**Background**

Hotels and busy bars use clear, solid ice cubes faster than an undercounter machine can make them. We need a commercial ice cube machine that stands on a separate storage bin, fills it and stops when it is full. Kitchen staff clean it. A refrigeration fitter repairs it on site.

**Goals**

- At least 340 kg of ice in 24 hours, with room air at 21 °C and water at 15 °C.
- Clear cubes without a hollow, 20 to 35 g each and at most 40 mm across.
- The water side can be cleaned from the front without tools.
- A water pump can be changed without opening the refrigerant circuit.
- Factory cost of at most 2,600 euros, at 1,500 machines a year.

**Constraints**

- At most 1500 mm wide, 750 mm deep and 1100 mm high, not counting connections at the rear.
- At most 250 kg on the bin, with water and front cover.
- The bin's top is open from 30 to 230 mm behind the machine's front face, and flat around that.
- Single-phase 230 V, at most 3.6 kW.
- Drinking water at 1 to 6 bar through a G3/4 hose; waste leaves by gravity. Mains water may be used for ice and rinsing only, not for cooling.
- Room air from 10 to 40 °C, water from 5 to 35 °C, running day and night in summer.
- IEC 60335-2-89 for safety; EC 1935/2004 for everything that touches water or ice.
- The removable front cover and its inner guards are a separate job. This design provides their fixings.

The maker is a catering-equipment firm with sheet-metal, welding, tube and assembly shops, a paint line and a refrigerant charging bay. Its regular suppliers cover machining, castings, pressings, plastics, rubber, glass, electronics, wiring and refrigeration parts.

# The design

**How many cubes at once**

I start with the cube. A tapered cup 36 mm across the mouth, 30 mm at the top and 35 mm deep holds 30 cm³, or 27.5 g of ice, in the middle of the allowed range. I expect a cube of that size to take 14 to 20 minutes to freeze, so I plan on a cycle of about 20 minutes, or 72 batches a day. The 340 kg then needs 4.7 kg a batch, or 172 cups. I take 192, which gives 5.28 kg a batch and 380 kg a day.

Where do 192 cups go? With 46 mm between cups across the machine and 45 mm front to back, 16 by 6 cups make a chamber with a tub 794 mm wide. Two tubs side by side, plus 467 mm for the machinery, come to 2055 mm, against 1500 allowed. One chamber with twelve rows adds 270 mm of depth and passes 900 mm, against 750. Two chambers, one above the other at 452 mm, fit. The machinery stands on the left in a dry bay behind a full-height partition, and the ice falls down a common shaft at the front.

**Clear ice, and wetting every cup**

Fingers dipped in a bath make hollow cubes. Water sprayed up into inverted cups freezes from the wall inward and washes air and minerals away, so the cube comes out clear and solid.

A fixed jet under each cup means 192 small holes to scale up. One rotating arm long enough for a 690 mm row would not turn in the 625 mm that stay behind the ice shaft at the depth limit. I use three arms in each chamber, 290 mm across and 230 mm apart. Their circles overlap, so the middle arm runs 24 mm higher, which leaves 9 mm between its tube and the nozzles below. Arms short enough not to overlap would leave the corner cups, 161 mm from the nearest axis, far outside. Even the long arm stops short of them, so one jet at 132 mm leans out by 18 degrees: over the 91 mm up to the cup mouth it gains 30 mm and arrives at 162.

A 2.5 mm sideways jet near one tip turns each arm without a motor. Each arm has six 2 mm jets besides, so a chamber has 71 mm² of openings. At 0.4 bar and a discharge factor of 0.65 they pass 25 l/min, which is the duty of the 60 W pump I buy. Leakage at the bearings comes on top, through about 50 mm² of narrow gap, so the arms will see less than 0.4 bar; how much less must be measured. The arms run on acetal bushes with 0.4 mm play on the diameter and 0.5 mm end float. Water in that gap is the seal, and what escapes falls into the sump. The spindle steps from 14 to 12 mm, so an arm goes on only one way up.

**Cold, and letting go**

Making a batch takes about 400 kJ/kg × 5.28 kg = 2.1 MJ, or 2.2 kW over a 16-minute freeze. Cooling the rest of the water, pump heat and leaks come on top. The power limit leaves little over 3 kW for the compressor, so I choose a 2900 W scroll. Cooling water is ruled out, so the condenser is air-cooled. At 7 kW it leaves 7 − 2.9 = 4.1 kW for the evaporators. Two fans of 1300 m³/h would warm their air by about 8 K at free flow.

The refrigerant divides while it is liquid, and each evaporator has its own expansion valve and hot gas valve, so neither chamber starves the other. The evaporator is a 12 mm copper tube soldered along the tops of tinned copper cups. I leave the tube round, which keeps bending simple but makes the solder path narrow and costs some output.

To harvest, hot gas enters the tube while fresh water floods the tray round the cups. That water then drips into the sump through four 5 mm holes. From 27 mm deep, where it spills over, I estimate about two minutes for the tray to empty, which must be tested, because water left there would freeze. Cubes fall onto a ramp at 16 degrees, cross a lift-out grid with 6 mm slots and drop through a 776 by 95 mm opening into the bin. Each sump holds about 16 l, six times what its 96 cups freeze, so minerals stay diluted; the price is more water to chill.

Copper and plastic move differently. Over 345 mm and 40 K the difference is 345 × 63e-6 × 40 = 0.9 mm, so the cups are bonded to the plastic tray through 2 mm EPDM gaskets that can shear.

**Steel, plastic and the cost limit**

Bought refrigeration parts weigh about 67 kg and the water up to 38 kg, which leaves under 150 kg for everything else. The frame is therefore 1.5 mm sheet and the skins 1 mm. A welded stainless tub would need seams ground clean, twice in every machine. At 3,000 tubs a year I injection mould them in food-grade ABS, with feet, bosses and drain socket included, and foam them outside. The 0.6 degree draft on a deep wall needs a well-polished tool. Using ABS for the manifold, ramps, spray posts and trays too lets joints be solvent-cemented.

Stainless 304 goes to the base, partition, shaft, shelves and outer panels. Corner posts, rails, fan shroud and switch box are galvanised, which costs less; the right posts, the top rail and the shelf rails stand on the damp side and will rust first, so they must change to stainless before release. Sheet parts are laser-cut and bent, except the rear panel, which is punched for its many slots. The 288,000 cups a year justify blanking and deep drawing. Arms are sawn and drilled tube. Compressor, condenser, fans, pumps, valves and hoses are bought.

**Order of building**

Base, partition and posts go together first. Each chamber is finished on the bench and slides in from the right between the posts, the upper one first. Then come hoses, the shaft lining and the condenser; the brazed pipework and the compressor follow, and after them the switch box, panels, bin brackets, grilles and lid. Each pump motor sits in a pocket outside the tub, behind a rear hatch.

**Check**

- Output: to be tested. The planned 20-minute cycle gives 380 kg a day, but a freeze of 20 minutes plus the harvest would fall below 340. Cover and splash guards must be fitted.
- Cubes: met by size, 27.5 g within 20 to 35, and at most 39 mm, the tray's hole they drop through, against 40; clarity and a solid middle to be tested.
- Size: met, 1321 × 670 × 981 mm over screw heads and bin brackets, against 1500 × 750 × 1100.
- Load on the bin: not shown yet. 180 kg dry and 38 kg of water leave 250 − 218 = 32 kg for the cover and guards, which must be weighed with the machine.
- Bin opening: met; ice falls between 36 and 125 mm from the front. A probe in the shaft is there to stop the machine when the bin is full, which is to be tested.
- Power: not shown for hot air. The ratings add up to 3.2 kW with everything on, against 3.6; the compressor's draw in hot air is to be tested.
- Water: G3/4 and 1 to 6 bar met by the bought valve; none is used for cooling. Waste runs by gravity, but the upper hose falls only 6 mm in 440, so the machine must stand level.
- Climate: to be tested, also with water at 5 and 35 °C. I estimate 29 bar head pressure in 43 °C air, below the 32 bar cut-out; a pressure switch stops the fans in cool rooms.
- Cleaning without tools: met for grid and arms; the highest hub lifts off its spindle with 12 mm to spare. The sump drains by hand, but the ramp covers most of it, so its cleaning is to be tested. Missed for the tray above the cups, whose cover comes out only with a screwed panel off. Before release, the front above each tray must open by hand and let the cover out, with room for a brush; how much this takes of the 1100 − 981 = 119 mm of height left is to be worked out.
- Pump change: the refrigerant circuit stays shut, but the change itself is unproven. The pump leaves through the rear hatch, so the machine needs access behind. Its hose must first be loosened from the front, under the ramp, and that reach is to be tested.
- Standards: to be tested. The 8 mm vent slots stop a 12 mm test finger, and wet plastics are food grades.
- Cost: not costed; this must be done against the 2,600 euros before release. Moulded tubs, galvanised frame and thin skins serve it.
- Cover fixings: drawn, with two catches on the top rail and a drilled rail over each chamber for the guards. Whether the cover also needs a fixing at its foot is to be worked out from its weight.

Standing loose, 180 kg could slide off the bin. Two stainless brackets are therefore screwed through the rear panel and the posts into the base, and the fitter bolts each to the bin's top with one M8 bolt. The rear panel comes off only after them. Their feet reach 30 mm behind that panel, and the brief does not give the bin's depth, so the buyer must confirm that its top carries a bolt there.

There are no lifting points, so the machine could be dropped. Before release, the base needs lifting points worked out for 180 kg. The model does not have these changes yet: it still lacks the stainless posts and rails on the damp side, the hand-opening fronts above the trays and the lifting points. The cover and splash guards are a separate job.

Some weak spots stay open. Drains end as plain hose, and the buyer must say what they join. The spray manifold is cemented shut, so rinsing it clean must be tried. The fill tube has no barb under its clip and needs one. The compressor nuts are under the deck and must be held there, so that the fitter can work from above. The rivet tool has little room in the shaft, which needs a trial. There is no low-pressure switch, air filter or service panel besides the pump hatches; all three must be added.

design.py (build123d, millimetres) builds the pieces and their assembly, and ends with product, the parts list, where each made piece names the folder of its shop programs. Its other words: bodies: what moves as one, the first standing still; joins: how the copies of a body hold; joints: a tree, each at 0 in the pose drawn; cables: drawn only; order: each copy with the way it comes from, and how far; show: about six seconds of the product at work; in_place: wound, tied or threaded where it sits; yearly: how many are made in a year; spec: the ratings, loads, sizes and flows of such a product. Part 1 of 3:

FILE: design.py
"""Modular spray-type ice cube machine, air-cooled."""
from itertools import pairwise
from math import cos, radians, sin, tan

from build123d import *


CUT = Mode.SUBTRACT
UP, DOWN, FRONT, REAR, LEFT, RIGHT = (0, 0, 0), (180, 0, 0), (90, 0, 0), (-90, 0, 0), (0, -90, 0), (0, 90, 0)
LOW = (Align.CENTER, Align.CENTER, Align.MIN)
X, Y, Z = Vector(1, 0, 0), Vector(0, 1, 0), Vector(0, 0, 1)

# Cabinet
W, D, H = 1321, 638, 978
SKIN, FRAME = 1, 1.5  # sheet thicknesses, each bent at its own thickness
RELIEF = 0.5  # a flange stops this far short of the next bend
CLEAR, PILOT, STAINLESS_PILOT, BOSS_PILOT = 4.5, 3.2, 3.4, 3.3  # holes for tapping screws 4.2
POST_LEG = 40
X0, X1, Y0, Y1 = 5, W - 5, 20, D - 2  # outer faces of the corner posts
DECK, POST_H = 27, 973.5
LID_EDGE, SIDE_H, SIDE_EDGE, SIDE_TAB, SIDE_SCREW_X = 960, 959.5, 16, 31, 24.5
BRACKET_Z = (90, SIDE_H - 90)
UPRIGHT, WALL = 408, 467.5  # left edge of the middle upright; wet face of the partition
MID = 865  # middle of the ice chambers
SHAFT, SILL_Y, SHAFT_Y, LINER_LIP, LINER_IN = 388, 30, 125, 416, 371  # the ice shaft: half width, front at the deck, back, and the liners' edges
RAIL_X, RAIL_Z, CLIP_X, CLIP_Z, CLIP_HOLE = (449, 1303), 923, (564, 1185), 947, 14
GRILLE_X, GRILLE_W, GRILLE_PITCH, GRILLE_DEEP, GRILLE_WALL = 229, 424, 234, 15, 2.5
OPENING_W, OPENING_H, SLOT_PITCH, SLOTS, RIB_PITCH, GRILLE_EAR = 400, 217, 17.75, 12, 58, (192, 125.4)
FASCIA_X, FASCIA_Z = (17, 442), 879
DISPLAY_AT, WINDOW, PAD_AT, PAD, KEYS = (209.5, 910), (69, 20), (277, 908), (56, 44), [(-20, 15), (-20, 0), (-20, -15), (0, 0), (20, 0)]
STANDOFF, BOARD_T = 12, 1.6
KEY_BOARD_AT, KEY_BOARD, KEY_BOARD_HOLES = (250, 908), (210, 52), [(-93, 0), (65, 0)]
INLET, DRAIN_X, DRAIN_Z, CORD_AT = (W - 85, 66), W - 223, (57, 107), (431, 922)  # rear connections
PLATE_X, PLATE_H, PLATE_GAP = (1060, 1272), 135, (1068, 1266, 128)  # connection plate and its gap in the rear panel
G_3_4 = 26.44, 1.814  # the water inlet's pipe thread G3/4
GLAND_HOLE = 20.2  # for a cable gland M20
VENT_SLOT, VENT_PITCH = (75, 8), (85, 12)
VENTS, HATCH_VENTS = ((102, 90), (4, 62)), (2, 8)  # the air outlet's first slot, and slots across and up
HATCH_Z, HATCH_OPENING, HATCH_LAP = 364, (180, 228), 18  # behind each pump
TRAY_X, TRAY_Y, TRAY_H, TRAY_T, SPOUT_D, SPOUT_WALL, SPOUT_L = (470, 1272), (127, 631), 15, 2, 10, 1, 37  # drip tray
SPOUT = Location((1160, TRAY_Y[1] - 5, DECK + TRAY_T + SPOUT_D / 2 + 0.5), REAR)

# Ice chamber, about its middle plane; heights are the lower chamber's
STOREY = 452
TUB_WALL, TUB_DRAFT, FLOOR, LIP, RIM = 3.5, 0.6, 136, 218, 474
SUMP, WAIST, MOUTH, JAMB, ROOM, FLANGE = 331, 348, 357, 365, 382, 397  # half widths at the rim
JAMB_Y, JAMB_Z, SUMP_Y, ROOM_Y, TUB_BACK = (123, 141), 203, 131, 167, 568
SHELF_Z, SHELF_BACK, SHELF_RIGHT, SHELF_DEEP, LEDGE_Z, WATER, TUB_FOOT_Y = 108, 590, 405, 22, 300, 190, 350
REST_Z, REST_LEG = SHELF_Z - SHELF_DEEP, 20  # the shelf stands on a ledge and a rail
BASIN_Y, FALL = 148, (0.8, 0.3)  # the sump's front under water; its floor falls by these degrees to the front and to the right
OVERFLOW, SOCKET_D, SOCKET_Z, PULL_TAB = (300, 175), 17, 115, 22  # in the floor's lowest corner, under the ice grid
NICHE_HALF, NICHE_Y, NICHE_Z, NICHE_WALL, FOAM_BACK = 90, 477, 254, 3, TUB_BACK + 19  # keeps the pump's motor outside the tub
PUMP_X, PUMP_Y, PUMP_Z, PUMP_LOW, PUMP_HOLE, PUMP_EARS = 16, 526, NICHE_Z + NICHE_WALL, FLOOR + 6, (111, 77), 64
SLOPE, RAMP_AT, RAMP_L, RAMP_T, RAMP_DEEP = 16, (0, 140, 234), 332, 3, 12
BAR_PITCH, BARS, BAR_W, COMB_L, COMB_RIB = 10, 69, 4, 135, 45
SHOULDER, SHOULDER_SLOPE = 20, 35  # the tub widens this far above the ramp's ledge
BACK_Y, BACK_T, BACK_Z, SEAMS = 465, 3, (277, 439), (-132, 166)
PANEL_BAR, PANEL_BAR_HALF = (10, 20), WAIST - 3
ARM_Y, ARM_PITCH, ARM_SEAT, ARM_STEP, ARM_UP = 312, 230, 312.5, 24, 35.5
ARM_D, ARM_WALL, ARM_ROOT, ARM_TIP = 12, 2, 11, 143
DRIVE_JETS, PLAIN_JETS, DRIVE_HOLE_AT, NOZZLE_HOLE, DRIVE_HOLE = (65, 99), (29, 135), 136, 4, 2.5
DRILLED_JET, CORNER_JET_AT, CORNER_JET_LEAN = 2, 132, 18  # leans outward to wet the corner cups
RING_JET_AT = 116  # wets the cups that lie between the two outer nozzles' rings
SEAT_D, SEAT_L, BARB = 8, 7, (1.2, 2.6, 0.5)  # the retainer's seat; from, to and height of a bush's barb
SPINDLE_D, SPINDLE_L, SPINDLE_BORE, POST_L, HUB_BORE, HUB_TOP, BUSH_FLANGE, BUSH_L = 14, 46, 9, 66.5, 19, 44, 1.5, 4
TIP_D, TIP_Z, LEAD_IN = 12, 35, 0.7  # the spindle's tip is thinner, so that an arm goes on one way up only
DUCT_WALL, DUCT_HALF, DUCT_H, OUTLET_X, SPIGOT_TOP, SPIGOT_L = 2.5, 19, 24, -42, 195, 22
DUCT_Z, DUCT_EAR, BEARER_X, BEARER_Y = FLOOR + BACK_T, (160, 29), (-ARM_PITCH / 2, ARM_PITCH / 2), (170, 440)
CUP_PITCH, ROW_PITCH, CUP_GRID, CUP_MOUTH, CUP_TOP, CUP_DEEP, CUP_FLANGE, CUP_T, CUP_VENT = 46, 45, (16, 6), 36, 30, 35, 42, 0.6, (1.5, 9)
PLATEN_Z, PLATEN_T, PLATEN_HALF, PLATEN_Y, GUTTER_Y = 440, 3, 377, (172, 470), 456
DRIP_HOLE = 5  # these empty the platen before the cups freeze
GASKET, GASKET_R, GASKET_T, GASKET_HOLE = (90, 271), 3, 2, 38
FENCE_HALF, FENCE_TOP = 382, 507  # the platen's wall that carries its cover
GASKET_Z = PLATEN_Z + PLATEN_T
CUP_Z = GASKET_Z + GASKET_T
COIL_D, COPPER_WALL = 12, 0.9
COIL_Z = CUP_Z + CUP_DEEP + CUP_T + COIL_D / 2
FILL_X, FILL_Z, FILL_Y, FILL_CLIP_Y, FILL_HOLE = 3 * CUP_PITCH, COIL_Z + (COIL_D + ARM_D) / 2, (153, 512), (163, 479), 2
HEADER_Y, HEADER_TOP, HEADER_HALF, STRIP_Z, STRIP_HOLES = 148, 506, 346, (413, 443), (250, 421)
FACING_Z, RIVET_X, RIVET_Z = (23, 198.5), 380, (45, 120, 191)
HOSE_D, HOSE_WALL, FILL_HOSE_WALL, GAP_Y = 20, 3, 2.5, 611  # hose bore; hoses rise in the gap behind the tubs
FILL_BEND, FILL_TURN_Y = 60, 565  # the fill hoses' bend radius, and where they turn onto the fill tubes

# Refrigeration bay
CONDENSER_X, CONDENSER_Y, CONDENSER_TOP, SHROUD_Y, FAN_Z, FAN_D, FAN_FEET = (78.5, 401.5), (23, 110), 850, 150, (240, 640), 290, 125
FAN_X = sum(CONDENSER_X) / 2
COMPRESSOR_AT, COMPRESSOR_FEET, MOUNT_H, SUCTION_Z, DISCHARGE_Z, STUB_X = (150, 500), 190.5, 26, 380, 440, 255
LIQUID_D, BRANCH_D, GAS_D, SUCTION_D = 10, 14, 16, 22
STOP, SOCKET = 15, 12  # a fitting's middle to the tube's end; brazed lap
VALVE_STOP, DRIER_STOP, ACCUMULATOR_Y, ACCUMULATOR_TOP, ACCUMULATOR_PORTS = 35, 60, 555, 290, 33
NIPPLE = STOREY / 4 - STOP - VALVE_STOP  # connecting tube
FEED_X, GAS_Y, LIQUID_X, DISCHARGE_X = 375, 270, 300, 345
LOOP_X, LOOP_Y, LOOP_Z = 332, 370, (100, 400)  # the suction line's loop, which lets the compressor rock on its mounts
RISER_X, JOINT_X, STUB_Y, STUB_Z = 365, 422, 170, (70, 825)
BOX_X, BOX_Y, BOX_TOP, PORT_X, PORT_Z = (70, 345), (40, 345), 955, (125, 195, 265), 900
BOX_Z, GROMMET_HOLE, PORT_HOLE = CONDENSER_TOP + FRAME, 16, 32
BOARD_AT, BOARD, BOARD_HOLES = (160, 235), (150, 100), [(-70, -45), (70, -45), (-70, 45), (70, 45), (0, -12)]
MAINS_TERMINALS = dict(zip(("mains", "supply", "cooling", "pumps", "hot gas", "water"), [(-55 + 22 * k, 43) for k in range(6)]))
LOW_TERMINALS = dict(zip(("12 V", "evaporator", "bin"), [(-52 + 18 * k, -43) for k in range(3)]))
TERMINAL_PITCH, RIBBON_AT, KEY_RIBBON_AT, DISPLAY_PINS = 7.5, (50, -25), (88, 0), (-13, 15.5)
CABLE_Z, DECK_CABLE = (150, 520, 950), (420, 300)
CHANNEL_W, CHANNEL_Y = 40, (38, 618)
SUPPLY_AT, CONTACTOR_AT, TERMINAL_AT, EARTH_AT = (150, 145), (295, 200), (290, 295), (325, 322)
EARTH_BAR_AT, EARTH_WAYS, EARTH_PITCH, EARTH_NUT_H = (165, 318), 12, 7, 4.7
RING_TERMINAL_HOLE = 5.3  # hole in the ring
RING_TERMINAL_B = 9.5  # ring's outer diameter
RING_TERMINAL_T = 0.8  # ring thickness
RING_TERMINAL_F = 7.3  # from the stud's axis to the sleeve
RING_TERMINAL_H = 10.5  # sleeve length
RING_TERMINAL_BARREL = 4.0  # barrel's outer diameter; its bore is BARREL - 2 T
RING_TERMINAL_BARRELL = 4.8  # barrel length
RING_TERMINAL_SLEEVE = 4.9  # sleeve diameter before crimping


def row(way, xs, ys, zs):
    return [Location((x, y, z), way) for x in xs for y in ys for z in zs]


def both(places):
    """The places in the lower chamber, then in the upper one."""
    return [chamber * place for chamber in CHAMBERS for place in places]


CHAMBERS = [Pos(MID, 0, 0), Pos(MID, 0, STOREY)]
SIDES = [Pos(), Location((W, 0, SIDE_H), (0, 180, 0))]
GRILLES = [Location((GRILLE_X, 0, k * GRILLE_PITCH), FRONT) for k in range(4)]
RAMP = Location(RAMP_AT, (SLOPE, 0, 0))
SEATS = [Pos(k * ARM_PITCH, ARM_Y, ARM_SEAT + ARM_STEP * (k == 0)) for k in (-1, 0, 1)]
ROTORS = [seat * Rot(0, 0, angle) for seat, angle in zip(both(SEATS), (15, -20, -20, 25, -20, -20))]
ROWS_Y = [ARM_Y + (k - (CUP_GRID[1] - 1) / 2) * ROW_PITCH for k in range(CUP_GRID[1])]
CUPS = row(UP, [(k - (CUP_GRID[0] - 1) / 2) * CUP_PITCH for k in range(CUP_GRID[0])], ROWS_Y, [CUP_Z])
GASKETS = row(UP, [(2 * k + 1 - CUP_GRID[0] / 2) * CUP_PITCH for k in range(CUP_GRID[0] // 2)], [ARM_Y], [GASKET_Z])
GASKET_HOLES = [(s * CUP_PITCH / 2, y - ARM_Y) for s in (-1, 1) for y in ROWS_Y]
COVER_PEGS = row(UP, (1.5 - FENCE_HALF, FENCE_HALF - 1.5), [ARM_Y], [FENCE_TOP])
WEIRS = row(UP, (-225, -45, 45, 225), [GUTTER_Y], [GASKET_Z])  # the platen spills through these into the sump
SUMP_FLOOR = Plane(Location((-SUMP, TUB_BACK, FLOOR), (*FALL, 0)))
HATCHES = both(row(REAR, [0], [D - SKIN], [HATCH_Z]))
FANS = row(REAR, [FAN_X], [SHROUD_Y], FAN_Z)
KEY_BOARD_PLACE = Location((KEY_BOARD_AT[0], SKIN + STANDOFF + BOARD_T, KEY_BOARD_AT[1]), FRONT)
BOARD_PLACE = Pos(*BOARD_AT, BOX_Z + STANDOFF)
GROMMETS = both(row(LEFT, [WALL - FRAME - MID], (ROWS_Y[0], ROWS_Y[-1]), [COIL_Z]))
GROMMETS += row(LEFT, [WALL - FRAME], [GAP_Y], CABLE_Z) + [Pos(*DECK_CABLE, DECK)]
BOX_GROMMETS = [Location((315, BOX_Y[1], PORT_Z), REAR), Location((290, BOX_Y[0], PORT_Z), FRONT), Location((BOX_X[1], 130, PORT_Z), RIGHT)]  # cord, ribbon, probes
PORTS = row(REAR, PORT_X, BOX_Y[1:], [PORT_Z])
EARTHS = [Pos(*EARTH_AT, BOX_Z), Location((WALL - FRAME, 520, 900), LEFT)]  # switch box, cabinet
EARTH_RINGS = [earth * Location((0, 0, EARTH_NUT_H), (0, 0, 180)) for earth in EARTHS]

# Fasteners, each where its head bears
LEFT_POST_SCREWS = row(FRONT, [50], [Y0], (9, 18))
RIGHT_POST_SCREWS = row(FRONT, [1283], [Y0], (9, 18))
LEFT_FOOT_SCREWS = row(LEFT, [X0], (45, 580, 615), [14])
RIGHT_FOOT_SCREWS = row(RIGHT, [X1], (45, 606, 622), [14])
UPRIGHT_SCREWS = row(FRONT, [456], [Y0], [14])
PARTITION_SCREWS = row(UP, [449], (200, 380, 600), [DECK + FRAME])
LINER_SCREWS = row(FRONT, (MID - 409, MID + 409), [Y0 - SKIN], range(75, 900, 200))
RAIL_SCREWS = row(FRONT, (457, 1296), [Y0 - FRAME], [946])
SIDE_SCREWS = row(FRONT, (SIDE_SCREW_X, W - SIDE_SCREW_X), [Y0 - SKIN], BRACKET_Z)
SIDE_REAR_SCREWS = row(REAR, (16, W - 16), [D], (*BRACKET_Z, SIDE_H / 2))
REAR_SCREWS = row(REAR, (36, 455, W - 36), [D - SKIN], (170, 480, 790))
LID_REAR_SCREWS = row(REAR, (36, 455, W - 36), [D], [967])
LID_TOP_SCREWS = row(UP, (520, 1230), [38], [H])
FASCIA_SCREWS = row(FRONT, (50, 425), [Y0 - SKIN], [967.5])
GRILLE_SCREWS = [grille * Pos(s * GRILLE_EAR[0], GRILLE_EAR[1], -13) for grille in GRILLES for s in (-1, 1)]
SHELF_LEFT_SCREWS = row(LEFT, [WALL - FRAME - MID], (150, 360, 560), [SHELF_Z - 13])
SHELF_RIGHT_SCREWS = row(UP, [X1 - 14 - MID], (150, 360, 560), [REST_Z + FRAME])
SHELF_RAIL_SCREWS = row(RIGHT, [X1 - MID], (38, 51, 605, 618), [REST_Z - 12])
TUB_SCREWS = row(DOWN, (-290, 290), (220, 520), [SHELF_Z - FRAME])
DUCT_SCREWS = row(UP, (-DUCT_EAR[0], DUCT_EAR[0]), (ARM_Y - DUCT_EAR[1], ARM_Y + DUCT_EAR[1]), [DUCT_Z])
PUMP_SCREWS = row(UP, (-PUMP_EARS, PUMP_EARS), [PUMP_Y], [PUMP_Z + 3])
BACK_SCREWS = row(FRONT, (-300, -160, -100, 135, 195, 300), [BACK_Y], [LEDGE_Z + PANEL_BAR[1] / 2])
PLATEN_SCREWS = row(UP, (-388, 388), (240, 385), [RIM + PLATEN_T])
HEADER_SCREWS = row(UP, (-270, 270), FILL_CLIP_Y[:1], [HEADER_TOP])
FILL_CLIPS = row(UP, [FILL_X], FILL_CLIP_Y, [RIM + PLATEN_T])
FILL_CLIP_SCREWS = [clip * Pos(0, 0, 3) for clip in FILL_CLIPS]
RIVETS = row(FRONT, (-RIVET_X, RIVET_X), [SHAFT_Y - SKIN], RIVET_Z[::2])
SHELF_RIVETS = row(FRONT, (-RIVET_X, RIVET_X), [SHAFT_Y - SKIN], RIVET_Z[1:2])
PLATE_SCREWS = row(REAR, (1085, 1245), [Y1], [14])
BIN_BRACKETS = [Pos(x, D - SKIN, 0) for x in (40, W - 40)]  # on the rear panel, behind the posts
BIN_BRACKET_HOLES = row(REAR, [0], [FRAME], (9, 18))
BIN_BRACKET_SCREWS = [bracket * hole for bracket in BIN_BRACKETS for hole in BIN_BRACKET_HOLES]
VALVE_SCREWS = row(REAR, (INLET[0] - 22.5, INLET[0] + 22.5), [Y1], INLET[1:])
CONDENSER_SCREWS = row(FRONT, (62, 420), [Y0], (234, 468, 702))
SHROUD_LEFT_SCREWS = row(LEFT, [CONDENSER_X[0] - FRAME], [98], (140, 440, 740))
SHROUD_RIGHT_SCREWS = row(RIGHT, [CONDENSER_X[1] + FRAME], [98], (140, 440, 740))
FAN_SCREWS = [fan * place for fan in FANS for place in row(UP, (-FAN_FEET, FAN_FEET), (-FAN_FEET, FAN_FEET), [2])]
ACCUMULATOR = Pos(RISER_X + ACCUMULATOR_PORTS / 2, ACCUMULATOR_Y, DECK)
ACCUMULATOR_SCREWS = [ACCUMULATOR * Pos(0, y, 2) for y in (-62, 62)]
MOUNTS = [Pos(*COMPRESSOR_AT, DECK) * place for place in GridLocations(COMPRESSOR_FEET, COMPRESSOR_FEET, 2, 2)]
BOX_SCREWS = row(UP, (100, 315), (55, 97), [BOX_Z])
CONTACTOR_SCREWS = [Pos(*CONTACTOR_AT, BOX_Z + 3) * Pos(17 * s, 44 * s) for s in (-1, 1)]
TERMINAL_SCREWS = [Pos(*TERMINAL_AT, BOX_Z + 3) * Pos(27 * s, 0) for s in (-1, 1)]
EARTH_BAR_SCREWS = [Pos(*EARTH_BAR_AT, BOX_Z + 3) * Pos(49 * s, 0) for s in (-1, 1)]
BOX_COVER_SCREWS = row(REAR, (110, 250), [BOX_Y[1] + FRAME], [BOX_TOP - 9])
HATCH_HOLES = [(s * (HATCH_OPENING[0] + HATCH_LAP) / 2, t * (HATCH_OPENING[1] - HATCH_LAP) / 2) for s in (-1, 1) for t in (-1, 1)]
HATCH_SCREWS = [hatch * Pos(x, y, SKIN) for hatch in HATCHES for x, y in HATCH_HOLES]
PROBE_SCREWS = row(RIGHT, [MID - SHAFT + 4], [80], [60])
KEY_STANDOFFS = [KEY_BOARD_PLACE * Pos(x, y, BOARD_T) for x, y in KEY_BOARD_HOLES]
BOARD_STANDOFFS = [Pos(*BOARD_AT, BOX_Z) * Pos(hole) for hole in BOARD_HOLES]
FASCIA_M3 = [place * Pos(0, 0, STANDOFF + SKIN) for place in KEY_STANDOFFS]
KEY_BOARD_M3 = [place * Location((0, 0, -BOARD_T), DOWN) for place in KEY_STANDOFFS]
BOARD_M3 = [place * Pos(0, 0, STANDOFF + BOARD_T) for place in BOARD_STANDOFFS]
BOX_M3 = [place * Location((0, 0, -FRAME), DOWN) for place in BOARD_STANDOFFS]
SUPPLY_M3 = row(DOWN, (SUPPLY_AT[0] - 19.5, SUPPLY_AT[0] + 19.5), SUPPLY_AT[1:], [CONDENSER_TOP - 0.5])  # on washers, so that they enter only 2 deep

REAR_HOLES, REAR_PILOTS, REAR_HATCHES = [[(p.position.X, p.position.Z) for p in places] for places in (SIDE_REAR_SCREWS + REAR_SCREWS + LID_REAR_SCREWS + BIN_BRACKET_SCREWS, HATCH_SCREWS, HATCHES)]

SHEET_SCREWS = (LEFT_POST_SCREWS + RIGHT_POST_SCREWS + LEFT_FOOT_SCREWS + RIGHT_FOOT_SCREWS + UPRIGHT_SCREWS + PARTITION_SCREWS + LINER_SCREWS
                + RAIL_SCREWS + SIDE_SCREWS + SIDE_REAR_SCREWS + REAR_SCREWS + LID_REAR_SCREWS + LID_TOP_SCREWS + FASCIA_SCREWS + PLATE_SCREWS
                + VALVE_SCREWS + CONDENSER_SCREWS + SHROUD_LEFT_SCREWS + SHROUD_RIGHT_SCREWS + FAN_SCREWS + ACCUMULATOR_SCREWS + BOX_SCREWS
                + CONTACTOR_SCREWS + TERMINAL_SCREWS + EARTH_BAR_SCREWS + BOX_COVER_SCREWS + HATCH_SCREWS + PROBE_SCREWS + BIN_BRACKET_SCREWS
                + both(SHELF_LEFT_SCREWS + SHELF_RIGHT_SCREWS + SHELF_RAIL_SCREWS))
LONG_SCREWS = GRILLE_SCREWS + both(TUB_SCREWS + DUCT_SCREWS + PUMP_SCREWS + BACK_SCREWS + PLATEN_SCREWS + HEADER_SCREWS + FILL_CLIP_SCREWS)
M3_SCREWS = FASCIA_M3 + KEY_BOARD_M3 + BOARD_M3 + BOX_M3  # set with thread lock

# Refrigerant circuit: it divides while still liquid, and each evaporator has an expansion valve and a hot gas valve of its own
SPLIT_Z, PACE = COIL_Z + STOREY / 2, 2 * STOP + NIPPLE

GAS_TEE, LIQUID_TEE, SUCTION_TEE = Vector(FEED_X, GAS_Y, SPLIT_Z), Vector(LIQUID_X, GAS_Y + PACE, SPLIT_Z), Vector(RISER_X, ROWS_Y[-1], SPLIT_Z)
FEED_TEES = [GAS_TEE + Z * s * STOREY / 2 for s in (-1, 1)]
GAS_VALVES = [GAS_TEE + Z * s * STOREY / 4 for s in (-1, 1)]
EXPANSION_VALVES = [tee + Y * PACE for tee in FEED_TEES]
CUT_OUT_TEE, DISCHARGE_TEE = GAS_TEE - X * PACE, GAS_TEE - X * 2 * PACE
DRIER = LIQUID_TEE - (0, 60, 112)
FAN_TEE = DRIER - Z * (DRIER_STOP + NIPPLE + STOP)
TEES = [Plane(middle, branch, run).location for middle, branch, run in (
    (GAS_TEE, -X, Z), (FEED_TEES[0], Z, Y), (FEED_TEES[1], -Z, Y), (CUT_OUT_TEE, Z, X), (LIQUID_TEE, -Y, Z), (FAN_TEE, -X, Z))]

NIPPLES = [Plane(middle + way * stop, z_dir=way).location for middle, way, stop in (
    (GAS_TEE, -Z, STOP), (GAS_VALVES[0], -Z, VALVE_STOP), (FEED_TEES[0], Y, STOP), (GAS_TEE, Z, STOP), (GAS_VALVES[1], Z, VALVE_STOP), (FEED_TEES[1], Y, STOP),
    (GAS_TEE, -X, STOP), (CUT_OUT_TEE, -X, STOP), (DRIER, -Z, DRIER_STOP))]
TURN_X = (CUP_GRID[0] - 1) / 2 * CUP_PITCH + 2 + ROW_PITCH / 2
OUTLET_PORT = RISER_X + ACCUMULATOR_PORTS, ACCUMULATOR_Y
LINES = {  # diameter and corners; each is bent at twice its diameter; the cold ones are drawn without their lagging
    "Feed line": (LIQUID_D, [(0, -STOP, 0), (0, ROWS_Y[0] - GAS_Y, 0), (JOINT_X - FEED_X, ROWS_Y[0] - GAS_Y, 0)]),
    "Liquid branch": (LIQUID_D, [(0, 0, STOP), (0, 0, STOREY / 2), (FEED_X - STOP - LIQUID_X, 0, STOREY / 2)]),
    "Suction branch": (BRANCH_D, [(0, 0, STOP), (0, 0, STOREY / 2), (JOINT_X - RISER_X, 0, STOREY / 2)]),
    "Drier line": (LIQUID_D, [LIQUID_TEE - Y * STOP, (LIQUID_X, DRIER.Y, SPLIT_Z), DRIER + Z * DRIER_STOP]),
    "Liquid line": (LIQUID_D, [FAN_TEE - Z * STOP, (LIQUID_X, DRIER.Y, STUB_Z[0]), (LIQUID_X, STUB_Y, STUB_Z[0]), (JOINT_X, STUB_Y, STUB_Z[0])]),
    "Condenser line": (GAS_D, [DISCHARGE_TEE + Z * STOP, (DISCHARGE_TEE.X, GAS_Y, STUB_Z[1]), (DISCHARGE_TEE.X, STUB_Y, STUB_Z[1]), (JOINT_X, STUB_Y, STUB_Z[1])]),
    "Discharge line": (GAS_D, [DISCHARGE_TEE - Z * STOP, (DISCHARGE_TEE.X, GAS_Y, DISCHARGE_Z), (DISCHARGE_X, GAS_Y, DISCHARGE_Z),
                               (DISCHARGE_X, COMPRESSOR_AT[1], DISCHARGE_Z), (STUB_X, COMPRESSOR_AT[1], DISCHARGE_Z)]),
    "Return line": (SUCTION_D, [SUCTION_TEE + Y * STOP, (RISER_X, ACCUMULATOR_Y, SPLIT_Z), (RISER_X, ACCUMULATOR_Y, ACCUMULATOR_TOP)]),
    "Suction line": (SUCTION_D, [(*OUTLET_PORT, ACCUMULATOR_TOP), (*OUTLET_PORT, LOOP_Z[1]), (LOOP_X, LOOP_Y, LOOP_Z[1]), (LOOP_X, LOOP_Y, LOOP_Z[0]),
                                 (LOOP_X, COMPRESSOR_AT[1], LOOP_Z[0]), (LOOP_X, COMPRESSOR_AT[1], SUCTION_Z), (STUB_X, COMPRESSOR_AT[1], SUCTION_Z)])}
SERPENTINE = [(JOINT_X - SOCKET - MID, ROWS_Y[0], COIL_Z), *[(TURN_X * (-1) ** k, y, COIL_Z) for k, ys in enumerate(pairwise(ROWS_Y)) for y in ys],
              (JOINT_X - SOCKET - MID, ROWS_Y[-1], COIL_Z)]


# Features that many pieces share
def block(xs, ys, zs, mode=Mode.ADD):
    with Locations((xs[0], ys[0], zs[0])):
        Box(xs[1] - xs[0], ys[1] - ys[0], zs[1] - zs[0], align=Align.MIN, mode=mode)


def rod(places, d, start, end, mode=Mode.ADD):
    """A round boss or hole along the axis of each place."""
    with Locations(*[place * Pos(0, 0, start) for place in places]):
        Cylinder(d / 2, end - start, align=LOW, mode=mode)


def boss(places, d, start, end, mode=Mode.ADD):
    """A moulded boss that narrows by a degree from start to end."""
    with Locations(*[place * Location((0, 0, start), UP if end > start else DOWN) for place in places]):
        Cone(d / 2, d / 2 - abs(end - start) * tan(radians(1)), abs(end - start), align=LOW, mode=mode)


def pierce(places, d):
    rod(places, d, -9, 1, CUT)


def turned(*profile):
    with BuildPart() as piece:
        with BuildSketch(Plane.XZ):
            Polygon(*profile, align=None)
        revolve(axis=Axis.Z)
    return piece.part


def prism(plane, profile, half):
    with BuildPart() as piece:
        with BuildSketch(plane):
            Polygon(*profile, align=None)
        extrude(amount=half, both=True)
    return piece.part


def drafted(xs, ys, start, end, radius, draft=1):
    """A rounded block that narrows from the height start to the height end."""
    with BuildPart() as piece:
        with BuildSketch(Plane((sum(xs) / 2, sum(ys) / 2, start), x_dir=(1, 0, 0), z_dir=(0, 0, end - start))):
            size = xs[1] - xs[0], ys[1] - ys[0]
            RectangleRounded(*size, radius) if radius else Rectangle(*size)
        extrude(amount=abs(end - start), taper=draft)
    return piece.part


def fold(plane, line, t, start, end):
    """Bent sheet that lies to the left of a line, from start to end across the plane."""
    way = sum(plane.z_dir)
    with BuildPart() as sheet:
        with BuildSketch(plane.offset(start * way)) as section:
            with BuildLine():
                Polyline(*line)
                offset(amount=t, side=Side.LEFT, kind=Kind.INTERSECTION)
            make_face()
            for a, b, c in zip(line, line[1:], line[2:]):
                turns_left = (b[0] - a[0]) * (c[1] - b[1]) > (b[1] - a[1]) * (c[0] - b[0])
                corners = section.vertices().sort_by_distance(b)[:2]
                for corner, radius in zip(corners, (2 * t, t) if turns_left else (t, 2 * t)):
                    fillet(section.vertices().sort_by_distance(corner)[0], radius)
        extrude(amount=(end - start) * way, dir=plane.z_dir)
    return sheet.part


def between(ends, t):
    """The span of a flange between two bends."""
    return ends[0] + 2 * t + RELIEF, ends[1] - 2 * t - RELIEF


def pipe(corners, d, wall, radius):
    with BuildPart() as tube:
        with BuildLine() as path:
            FilletPolyline(*corners, radius=radius)
        with BuildSketch(Plane(corners[0], z_dir=Vector(corners[1]) - Vector(corners[0]))):
            Circle(d / 2)
            Circle(d / 2 - wall, mode=CUT)
        sweep(path=path.wire())
    return tube.part


def tube(d, wall, start, end):
    return turned((d / 2 - wall, start), (d / 2, start), (d / 2, end), (d / 2 - wall, end))


ORIGIN = [Pos()]


# Frame and panels, in the cabinet's frame
def make_base():
    xs, ys = (X0 + FRAME, X1 - FRAME), (Y0 + FRAME, Y1 - FRAME)
    with BuildPart() as base:
        add(fold(Plane.YZ, [(ys[1] - 14, 0), (ys[1], 0), (ys[1], DECK), (ys[0], DECK), (ys[0], 0), (ys[0] + 14, 0)], FRAME, *between(xs, FRAME)))
        add(fold(Plane.XZ, [(xs[1], 0), (xs[1], DECK), (xs[0], DECK), (xs[0], 0)], FRAME, *between(ys, FRAME)))
        block((MID - SHAFT, MID + SHAFT), (SILL_Y, SHAFT_Y + SKIN + 0.2), (DECK - 2, DECK), CUT)  # the ice drops through here; the sill is too narrow for a cube to stay on
        pierce(LEFT_POST_SCREWS + RIGHT_POST_SCREWS + LEFT_FOOT_SCREWS + RIGHT_FOOT_SCREWS + UPRIGHT_SCREWS + PARTITION_SCREWS + PLATE_SCREWS + ACCUMULATOR_SCREWS + BIN_BRACKET_SCREWS, STAINLESS_PILOT)
        pierce(MOUNTS, 9)
        pierce(GROMMETS[-1:], GROMMET_HOLE)
    return base.part


def make_compressor_channel():
    """Under the deck, along a pair of mounts"""
    half, top = CHANNEL_W / 2, DECK - FRAME
    with BuildPart() as channel:
        add(fold(Plane.XZ, [(half, 0), (half, top), (-half, top), (-half, 0)], FRAME, *CHANNEL_Y))
        pierce(row(UP, [0], {mount.position.Y for mount in MOUNTS}, [top]), 9)
    return channel.part


def corner_post(line, clear, pilots):
    with BuildPart() as post:
        add(fold(Plane.XY, line, FRAME, 0, POST_H))
        pierce(clear, CLEAR)
        pierce(pilots, PILOT)
    return post.part


def make_front_left_post():
    return corner_post([(X0, Y0 + POST_LEG), (X0, Y0), (75, Y0)], LEFT_POST_SCREWS + LEFT_FOOT_SCREWS + CONDENSER_SCREWS, SIDE_SCREWS + FASCIA_SCREWS + GRILLE_SCREWS)


def make_front_right_post():
    return corner_post([(1260, Y0), (X1, Y0), (X1, Y0 + POST_LEG)], RIGHT_POST_SCREWS + RIGHT_FOOT_SCREWS + both(SHELF_RAIL_SCREWS), SIDE_SCREWS + LINER_SCREWS + RAIL_SCREWS)


def make_rear_left_post():
    return corner_post([(X0 + 42, Y1), (X0, Y1), (X0, Y1 - 72)], LEFT_FOOT_SCREWS + BIN_BRACKET_SCREWS, SIDE_REAR_SCREWS + REAR_SCREWS + LID_REAR_SCREWS)


def make_rear_right_post():
    return corner_post([(X1, Y1 - POST_LEG), (X1, Y1), (X1 - 42, Y1)], RIGHT_FOOT_SCREWS + both(SHELF_RAIL_SCREWS) + BIN_BRACKET_SCREWS, SIDE_REAR_SCREWS + REAR_SCREWS + LID_REAR_SCREWS)


def make_partition():
    """Parts the wet bay from the dry one; its front flange is the middle upright."""
    foot = between((DECK, POST_H), FRAME)[0]
    with BuildPart() as partition:
        add(fold(Plane.XY, [(UPRIGHT, Y0), (WALL, Y0), (WALL, Y1), (WALL - 20, Y1)], FRAME, foot, POST_H))
        add(fold(Plane.XZ, [(WALL - 30, DECK), (WALL, DECK), (WALL, 2 * DECK)], FRAME, *between((Y0, Y1), FRAME)))
        block((UPRIGHT, WALL - 4), (Y0, Y0 + FRAME), (0, foot))
        pierce(UPRIGHT_SCREWS + PARTITION_SCREWS + CONDENSER_SCREWS + both(SHELF_LEFT_SCREWS), CLEAR)
        pierce(LINER_SCREWS + RAIL_SCREWS + FASCIA_SCREWS + GRILLE_SCREWS + REAR_SCREWS + LID_REAR_SCREWS, STAINLESS_PILOT)
        pierce(GROMMETS[:-1], GROMMET_HOLE)
        pierce(EARTHS[1:], 5)
    return partition.part


def make_top_rail():
    face, top = Y0 - FRAME, H - SKIN
    with BuildPart() as rail:
        add(fold(Plane.YZ, [(50, top), (face, top), (face, RAIL_Z + 2 * FRAME + RELIEF)], FRAME, *RAIL_X))
        add(fold(Plane.YZ, [(face, CLIP_Z), (face, RAIL_Z), (face + 16, RAIL_Z)], FRAME, MID - SHAFT + 2, MID + SHAFT - 2))
        with Locations(*row(FRONT, CLIP_X, [face], [CLIP_Z])):
            Box(CLIP_HOLE, CLIP_HOLE, 6, mode=CUT)
        with Locations(*row(FRONT, (469, 1281), [face], [951])):
            Box(7, 7, 6, mode=CUT)
        pierce(RAIL_SCREWS, CLEAR)
        pierce(LID_TOP_SCREWS, PILOT)
    return rail.part


def make_right_liner():
    """Side of the ice shaft."""
    web = MID + SHAFT
    with BuildPart() as liner:
        add(fold(Plane.XY, [(MID + LINER_LIP, Y0), (web + SKIN, Y0), (web + SKIN, SHAFT_Y), (MID + LINER_IN, SHAFT_Y)], SKIN, DECK + 1, RIM + STOREY))
        block((web - 1, W), (0, 45), (0, 52), CUT)
        block((web - 1, W), (0, 45), (915, H), CUT)
        pierce(LINER_SCREWS, CLEAR)
        pierce(both(RIVETS + SHELF_RIVETS), 3.3)
    return liner.part


def make_left_liner():
    with BuildPart() as liner:
        mirror(make_right_liner(), Plane.YZ.offset(MID))
        pierce(PROBE_SCREWS, PILOT)
    return liner.part


def make_side_panel():
    """Drawn on the left; turned over, it is the right one."""
    with BuildPart() as side:
        add(fold(Plane.XY, [(25, D), (0, D), (0, 0), (SIDE_EDGE, 0), (SIDE_EDGE, 8)], SKIN, 0, SIDE_H))  # a short lip clears the brake's punch
        pierce(SIDE_REAR_SCREWS, CLEAR)
    return side.part


def make_side_bracket():
    with BuildPart() as bracket:
        add(fold(Plane.XY, [(SIDE_TAB, Y0), (SKIN, Y0), (SKIN, 3)], SKIN, -15, 15))
        pierce(row(FRONT, [SIDE_SCREW_X], [Y0 - SKIN], [0]), CLEAR)
    return bracket.part


def make_bin_bracket():
    """Its foot is bolted to the bin's top"""
    with BuildPart() as bracket:
        add(fold(Plane.YZ, [(0, 26), (0, 0), (30, 0)], FRAME, -14, 14))
        pierce(BIN_BRACKET_HOLES, CLEAR)
        pierce([Pos(0, 18, FRAME)], 9)  # for M8
    return bracket.part


def make_lid():
    with BuildPart() as lid:
        add(fold(Plane.YZ, [(D, LID_EDGE), (D, H), (0, H), (0, LID_EDGE)], SKIN, *between((0, W), SKIN)))
        add(fold(Plane.XZ, [(W, LID_EDGE), (W, H), (0, H), (0, LID_EDGE)], SKIN, *between((0, D), SKIN)))
        pierce(LID_REAR_SCREWS + LID_TOP_SCREWS, CLEAR)
    return lid.part


def make_rear_panel():
    slot, (first, count) = SlotOverall(*VENT_SLOT).wire(), VENTS
    vents = [slot.moved(Pos(first) * place) for place in GridLocations(*VENT_PITCH, *count, align=Align.MIN)]
    with BuildSketch() as outline:
        with Locations((X0, 0)):
            Rectangle(X1 - X0, POST_H, align=Align.MIN)
        with Locations((PLATE_GAP[0], 0)):
            Rectangle(PLATE_GAP[1] - PLATE_GAP[0], PLATE_GAP[2], align=Align.MIN, mode=CUT)
        with Locations(*REAR_HATCHES):
            Rectangle(*HATCH_OPENING, mode=CUT)
        for places, d in (([CORD_AT], GLAND_HOLE), (REAR_HOLES, CLEAR), (REAR_PILOTS, PILOT)):
            with Locations(*places):
                Circle(d / 2, mode=CUT)
    face = outline.face()
    return Solid.extrude(Face(face.outer_wire(), face.inner_wires() + vents), (0, 0, SKIN))


def make_pump_hatch():
    """Vents the pump's motor; with it off, the pump lifts out to the rear"""
    with BuildPart() as hatch:
        with BuildSketch():
            RectangleRounded(*[size + 2 * HATCH_LAP for size in HATCH_OPENING], 4)
            with GridLocations(*VENT_PITCH, *HATCH_VENTS):
                SlotOverall(*VENT_SLOT, mode=CUT)
            with Locations(*HATCH_HOLES):
                Circle(CLEAR / 2, mode=CUT)
        extrude(amount=SKIN)
    return hatch.part


def tray_room(grow, top=DECK + TRAY_H):
    """The drip tray's inside, grown all round."""
    inset = TRAY_T - grow - (top - DECK - TRAY_H) * tan(radians(4))
    with BuildPart() as room:
        add(drafted((TRAY_X[0] + inset, TRAY_X[1] - inset), (TRAY_Y[0] + inset, TRAY_Y[1] - inset), top, DECK + TRAY_T - grow, 12 - inset, 4))
        fillet(room.faces().sort_by(Axis.Z)[0].edges(), TRAY_T + grow)
    return room.part


def make_drip_tray():
    """Keeps condensate and leaks from the ice opening, and leads them out at the rear"""
    with BuildPart() as tray:
        add(tray_room(TRAY_T))
        add(tray_room(0), mode=CUT)
        rod([SPOUT], SPOUT_D + 0.1, -3, 6, CUT)
    return tray.part


def make_tray_spout():
    return tube(SPOUT_D, SPOUT_WALL, 0, SPOUT_L)


def make_connection_plate():
    with BuildPart() as plate:
        block(PLATE_X, (Y1 - FRAME, Y1), (4, PLATE_H))
        pierce(row(REAR, [DRAIN_X], [Y1], DRAIN_Z), HOSE_D + 2 * HOSE_WALL)
        pierce(row(REAR, INLET[:1], [Y1], INLET[1:]), 27)
        rod([SPOUT], SPOUT_D + 1, 0, SPOUT_L, CUT)
        pierce(PLATE_SCREWS + VALVE_SCREWS, CLEAR)
    return plate.part


def make_fascia():
    with BuildPart() as fascia:
        add(fold(Plane.YZ, [(Y0 - SKIN, 975), (Y0 - SKIN, SIDE_H), (0, SIDE_H), (0, FASCIA_Z), (14, FASCIA_Z)], SKIN, *between(FASCIA_X, SKIN)))
        add(fold(Plane.XY, [(FASCIA_X[0], 14), (FASCIA_X[0], 0), (FASCIA_X[1], 0), (FASCIA_X[1], 14)], SKIN, *between((FASCIA_Z, SIDE_H), SKIN)))
        with BuildSketch(Plane.XZ):
            with Locations(DISPLAY_AT):
                RectangleRounded(*WINDOW, 2)
            with Locations(PAD_AT):
                RectangleRounded(*PAD, 6)
        extrude(amount=-SKIN, mode=CUT)
        pierce(FASCIA_M3, 3.4)
        pierce(FASCIA_SCREWS, CLEAR)
    return fascia.part


def grille(height):
    """Face on z = 0, lower edge on y = 0. A short one is open at the top."""
    w, back, edge = GRILLE_WALL, -GRILLE_DEEP, (GRILLE_PITCH - 1 - OPENING_H) / 2
    xs, opening = (-GRILLE_W / 2, GRILLE_W / 2), (-OPENING_W / 2, OPENING_W / 2)
    slats = [(0, edge + OPENING_H / 2 + (k - (SLOTS - 2) / 2) * SLOT_PITCH) for k in range(SLOTS - 1)]
    slats = [slat for slat in slats if slat[1] + SLOT_PITCH / 2 < height + 1]
    ears = row(UP, (-GRILLE_EAR[0], GRILLE_EAR[0]), GRILLE_EAR[1:], [0])
    with BuildPart() as groove:
        add(drafted((xs[0] + w, xs[1] - w), (w, height - w), back, -w, 1))
        add(drafted((opening[0] - w, opening[1] + w), (edge - w, edge + OPENING_H + w), 0, back, 8 + w), mode=CUT)
    with BuildPart() as piece:
        add(drafted(xs, (0, height), back, 0, 2))
        add(drafted(opening, (edge, edge + OPENING_H), 1, back - 1, 8), mode=CUT)
        chamfer(piece.faces().sort_by(Axis.Z)[-1].edges(), 0.8)
        with Locations(*slats):
            add(prism(Plane.YZ, [(-5.6, back), (5.6, back), (5.5, back + 1), (-3, -3), (-5.2, -3)], opening[1] + 1))
        for low in [low for low in (edge - 1, edge + OPENING_H - 7) if low < height]:
            add(drafted((opening[0] - 1, opening[1] + 1), (low, low + 8), back, back + w, 0))
        with GridLocations(RIB_PITCH, 0, 6, 1):
            add(drafted((-1.2, 1.2), (edge - 1, min(edge + OPENING_H + 1, height - 1)), back, -7, 0.5))
        with Locations(*slats):  # the louvres are hollow behind
            add(prism(Plane.YZ, [(-3.6, back), (3.6, back), (-3.3, -6)], opening[1] - 0.5), mode=CUT)
        add(groove.part, mode=CUT)
        boss(ears, 13, back, -10)
        boss(ears, 10, back, -Y0)
        boss(row(UP, (xs[0] + 20, xs[1] - 20), [edge + 3], [0]), 4, back, -Y0)  # feet that keep it from rocking
        boss(ears, 9, 0, -13, CUT)
        rod(ears, CLEAR, -Y0, 0, CUT)
    return piece.part


def make_grille():
    return grille(GRILLE_PITCH - 1)


def make_top_grille():
    return grille(FASCIA_Z - 3 * GRILLE_PITCH - 0.5)

def make_keypad():
    """Silicone mat, shut in between the fascia and the key board; its face is on z = 0."""
    keys = [Pos(key) for key in KEYS]
    with BuildPart() as pad:
        with BuildSketch():
            RectangleRounded(PAD[0] - 0.4, PAD[1] - 0.4, 5.8)
        extrude(amount=-SKIN)
        with BuildSketch(Plane.XY.offset(-SKIN)):
            RectangleRounded(PAD[0] + 4, PAD[1] + 4, 6)
        extrude(amount=-1.5)
        with Locations(*keys):
            Cone(5.5, 4.5, 1, align=LOW)
        boss(keys, 4.6, -SKIN, 5.3 - SKIN - STANDOFF)  # plungers, just clear of the switches
        boss(row(UP, (-10, 24), (-18, 18), [0]), 6, -SKIN, -SKIN - STANDOFF)  # legs on the board
    return pad.part


def circuit_board(size, holes):
    with BuildPart() as board:
        with BuildSketch():
            Rectangle(*size)
            with Locations(*holes):
                Circle(1.6, mode=CUT)
        extrude(amount=BOARD_T)
    return board.part


def make_key_board():
    return circuit_board(KEY_BOARD, KEY_BOARD_HOLES)


def make_control_board():
    return circuit_board(BOARD, BOARD_HOLES)

def make_switch_box():
    with BuildPart() as box:
        add(fold(Plane.YZ, [(BOX_Y[0], BOX_TOP), (BOX_Y[0], CONDENSER_TOP), (BOX_Y[1], CONDENSER_TOP), (BOX_Y[1], BOX_TOP)], FRAME, *between(BOX_X, FRAME)))
        add(fold(Plane.XZ, [(BOX_X[0], BOX_TOP), (BOX_X[0], CONDENSER_TOP), (BOX_X[1], CONDENSER_TOP), (BOX_X[1], BOX_TOP)], FRAME, *between(BOX_Y, FRAME)))
        pierce(BOX_SCREWS, CLEAR)
        pierce(CONTACTOR_SCREWS + TERMINAL_SCREWS + EARTH_BAR_SCREWS + BOX_COVER_SCREWS, PILOT)
        pierce(BOX_M3 + SUPPLY_M3, 3.4)
        pierce(EARTHS[:1], 5)
        pierce(BOX_GROMMETS, GROMMET_HOLE)
        pierce(PORTS, PORT_HOLE)
    return box.part


def make_switch_box_cover():
    xs, ys = (BOX_X[0] - FRAME - 0.5, BOX_X[1] + FRAME + 0.5), (BOX_Y[0] - FRAME - 0.5, BOX_Y[1] + FRAME)
    top, edge = BOX_TOP + 2 * FRAME, BOX_TOP - 17
    with BuildPart() as cover:
        add(fold(Plane.YZ, [(ys[1], edge), (ys[1], top), (ys[0], top), (ys[0], edge)], FRAME, *between(xs, FRAME)))
        add(fold(Plane.XZ, [(xs[1], edge), (xs[1], top), (xs[0], top), (xs[0], edge)], FRAME, *between(ys, FRAME)))
        pierce(BOX_COVER_SCREWS, CLEAR)
    return cover.part


def make_fan_shroud():
    xs, zs = (CONDENSER_X[0] - FRAME, CONDENSER_X[1] + FRAME), (DECK + 8, CONDENSER_TOP - 5)
    with BuildPart() as shroud:
        add(fold(Plane.XY, [(xs[1], 88), (xs[1], SHROUD_Y), (xs[0], SHROUD_Y), (xs[0], 88)], FRAME, *between(zs, FRAME)))
        add(fold(Plane.YZ, [(CONDENSER_Y[1] + 1, zs[0]), (SHROUD_Y, zs[0]), (SHROUD_Y, zs[1]), (CONDENSER_Y[1] + 1, zs[1])], FRAME, *between(xs, FRAME)))
        pierce(FANS, FAN_D + 8)
        pierce(FAN_SCREWS, PILOT)
        pierce(SHROUD_LEFT_SCREWS + SHROUD_RIGHT_SCREWS, CLEAR)
    return shroud.part


# Ice chamber, in the chamber's frame
def make_shelf():
    xs, ys, rim = (WALL - MID, SHELF_RIGHT), (SHAFT_Y + SKIN, SHELF_BACK), SHELF_Z + SHELF_DEEP
    with BuildPart() as shelf:
        add(fold(Plane.YZ, [(ys[1] - FRAME, rim), (ys[1] - FRAME, SHELF_Z), (ys[0] + FRAME, SHELF_Z), (ys[0] + FRAME, rim)], FRAME, *between(xs, FRAME)))
        add(fold(Plane.XZ, [(X1 - 3 - MID, REST_Z + FRAME), (xs[1], REST_Z + FRAME), (xs[1], SHELF_Z), (xs[0], SHELF_Z), (xs[0], REST_Z)], FRAME, *between(ys, FRAME)))
        with BuildSketch(Plane.XY.offset(SHELF_Z - FRAME)), Locations(*[Pos(screw.position.X, screw.position.Y) for screw in TUB_SCREWS]):
            SlotOverall(9.5, 5.5)  # the tub shrinks and grows along these
        extrude(amount=FRAME, mode=CUT)
        pierce(SHELF_LEFT_SCREWS, STAINLESS_PILOT)
        pierce(SHELF_RIGHT_SCREWS, CLEAR)
        pierce(SHELF_RIVETS, 3.3)
        pierce([Pos(*OVERFLOW, SHELF_Z)], 46)
        pierce([Pos(0, TUB_FOOT_Y, SHELF_Z)], 12)  # clears the tub's gate mark
    return shelf.part


def make_shelf_ledge():
    """On the partition, under the shelf's left flange"""
    wall = WALL - MID
    return fold(Plane.XZ, [(wall + REST_LEG, REST_Z), (wall, REST_Z), (wall, REST_Z - REST_LEG)], FRAME, SHAFT_Y + 10, SHELF_BACK - 5)


def make_shelf_rail():
    """Between the right posts; the chamber slides in over it"""
    wall = X1 - FRAME - MID
    with BuildPart() as rail:
        add(fold(Plane.XZ, [(wall, REST_Z - REST_LEG), (wall, REST_Z), (wall - 25, REST_Z)], FRAME, Y0 + 10, Y1 - 10))
        pierce(SHELF_RAIL_SCREWS + SHELF_RIGHT_SCREWS, PILOT)
    return rail.part


LEDGE = Plane(RAMP).offset(-RAMP_DEEP)  # the ramp lies on this


def tub_room(grow):
    """The tub's inside, grown all round."""
    def well(half, front, back, floor):
        return drafted((-half - grow, half + grow), (front - grow, back + grow), RIM, floor - grow, 5 + grow, TUB_DRAFT)

    with BuildPart() as upper:
        add(well(ROOM, ROOM_Y, TUB_BACK, FLOOR))
        for s in (-1, 1):
            split(bisect_by=Plane(LEDGE.location * Location((s * WAIST, 0, SHOULDER), (0, -s * SHOULDER_SLOPE, 0))).offset(-grow))
        split(bisect_by=LEDGE.offset(10 - grow))
    with BuildPart() as basin:
        add(well(SUMP, BASIN_Y, TUB_BACK, SHELF_Z))
        split(bisect_by=SUMP_FLOOR.offset(-grow))
    with BuildPart() as room:
        add(well(WAIST, SUMP_Y, TUB_BACK, FLOOR))
        split(bisect_by=LEDGE.offset(-grow))
        add([well(WAIST, SUMP_Y, TUB_BACK, LEDGE_Z), well(SUMP, SUMP_Y, TUB_BACK, JAMB_Z), well(JAMB, *JAMB_Y, JAMB_Z), basin.part, upper.part])
    return room.part


def tub_mouth():
    return drafted((-MOUTH - 2, MOUTH + 2), (40, JAMB_Y[0] + 12), RIM, LIP, 4, TUB_DRAFT)


def niche(inset):
    """The pump housing's outside, or what lies so far within it; it runs on past the tub's back."""
    return drafted((inset - NICHE_HALF, NICHE_HALF - inset), (NICHE_Y + inset, D), RIM, NICHE_Z + inset, 9 - inset, TUB_DRAFT)


def in_floor(x, y):
    """The place in the middle of the sump's floor."""
    return Pos(x, y, SUMP_FLOOR.offset(-TUB_WALL / 2).intersect(Axis((x, y, 0), Z)).Z)


def make_tub():
    drain, foot = [Pos(*OVERFLOW, 0)], in_floor(0, TUB_FOOT_Y).position
    seats, feet = [[in_floor(screw.position.X, screw.position.Y) for screw in screws] for screws in (DUCT_SCREWS, TUB_SCREWS)]
    with BuildPart() as tub:
        add(tub_room(TUB_WALL))
        add(drafted((-FLANGE, FLANGE), (ROOM_Y - TUB_WALL - 1, FOAM_BACK + 1), RIM, RIM - TUB_WALL, 8))
        boss(PLATEN_SCREWS, 8.5, -PLATEN_T - 1, -16)
        boss(drain, HOSE_D + 1, in_floor(*OVERFLOW).position.Z, SHELF_Z)
        add(drafted((-30, 30), (foot.Y - 2, foot.Y + 2), foot.Z, SHELF_Z, 0, TUB_DRAFT))  # middle foot
        add([tub_room(0), tub_mouth(), niche(0)], mode=CUT)
        for s in (-1, 1):  # lugs that centre the ramp
            add(drafted(sorted((s * (WAIST - 2), s * (ROOM - 9))), (288.5, 291.5), 280, 308, 1, 0.6).intersect(tub_room(2))[0])
        for seat in seats:  # the manifold stands level on these
            boss([seat], 8.5, 0, FLOOR - seat.position.Z)
            boss([seat], 8.5, 0, DUCT_Z - 17 - seat.position.Z)
        for pad in [in_floor(x, y) for x in BEARER_X for y in (BEARER_Y[0] + 10, BEARER_Y[1] - 10)]:  # and the ramp's bearers on these
            boss([pad], 4.5, 0, FLOOR - pad.position.Z)
        for leg in feet:
            boss([leg], 8.5, 0, SHELF_Z - leg.position.Z)
            rod([leg], BOSS_PILOT, SHELF_Z - leg.position.Z, -TUB_WALL / 2, CUT)
        rod(drain, SOCKET_D, SOCKET_Z, FLOOR, CUT)  # socket of the overflow pipe, its rim flush with the floor
        boss(drain, SOCKET_D - 2, SHELF_Z - 1, SOCKET_Z, CUT)
        rod(PLATEN_SCREWS + DUCT_SCREWS, BOSS_PILOT, -14, 0, CUT)
    return tub.part


def foam_block(top):
    return drafted((1 - FLANGE, FLANGE - 1), (180, FOAM_BACK), top, SHELF_Z, 10, TUB_DRAFT)


def make_tub_insulation():
    """Polyurethane, foamed onto the tub"""
    with BuildPart() as foam:
        add(foam_block(RIM - TUB_WALL))
        add(drafted((2 - WAIST, WAIST - 2), (SUMP_Y - 2, 200), 240, SHELF_Z, 6, TUB_DRAFT))  # under and in front of the sump
        add([tub_room(TUB_WALL), make_tub(), niche(0)], mode=CUT)
        rod([Pos(*OVERFLOW, 0)], 46, SHELF_Z, in_floor(*OVERFLOW).position.Z, CUT)
        block((OVERFLOW[0], FLANGE), (OVERFLOW[1] + 10, OVERFLOW[1] + 28), (SHELF_Z, 120), CUT)  # a driver's way to the hose clip
        rod(PLATEN_SCREWS + DUCT_SCREWS, BOSS_PILOT + 1, -14.5, 0, CUT)
        rod(TUB_SCREWS, BOSS_PILOT + 1, -30, 0, CUT)
    return foam.part


def make_pump_housing():
    """Cemented into the tub's back wall; it is shut toward the water and open to the rear hatch"""
    with BuildPart() as housing:
        add(niche(0))
        add(foam_block(RIM), mode=Mode.INTERSECT)
        add(niche(NICHE_WALL), mode=CUT)
        boss(PUMP_SCREWS, 8.5, -4, -17)
        add(drafted((-PUMP_HOLE[0] / 2, PUMP_HOLE[0] / 2), (PUMP_Y - PUMP_HOLE[1] / 2, PUMP_Y + PUMP_HOLE[1] / 2), PUMP_Z, NICHE_Z, 12), mode=CUT)
        rod(PUMP_SCREWS, BOSS_PILOT, -14, 0, CUT)
    return housing.part


def make_facing():
    with BuildPart() as facing:
        block((1 - SHAFT, SHAFT - 1), (SHAFT_Y, SHAFT_Y + SKIN), FACING_Z)
        pierce(RIVETS + SHELF_RIVETS, 3.3)
    return facing.part


def duct_room(grow):
    """The manifold's waterway, grown all round."""
    top, half = DUCT_Z + DUCT_H + grow, DUCT_HALF + grow
    with BuildPart() as room:
        add(drafted((-ARM_PITCH - half, ARM_PITCH + half), (ARM_Y - half, ARM_Y + half), DUCT_Z, top, half - 4))
        for seat in SEATS:
            x, y, z = seat.position - (0, 0, POST_L)
            with Locations((x, y, DUCT_Z + DUCT_H)):
                Cone(13.2 + grow, 12 + grow, z - DUCT_Z - DUCT_H - DUCT_WALL + grow, align=LOW)
    return room.part
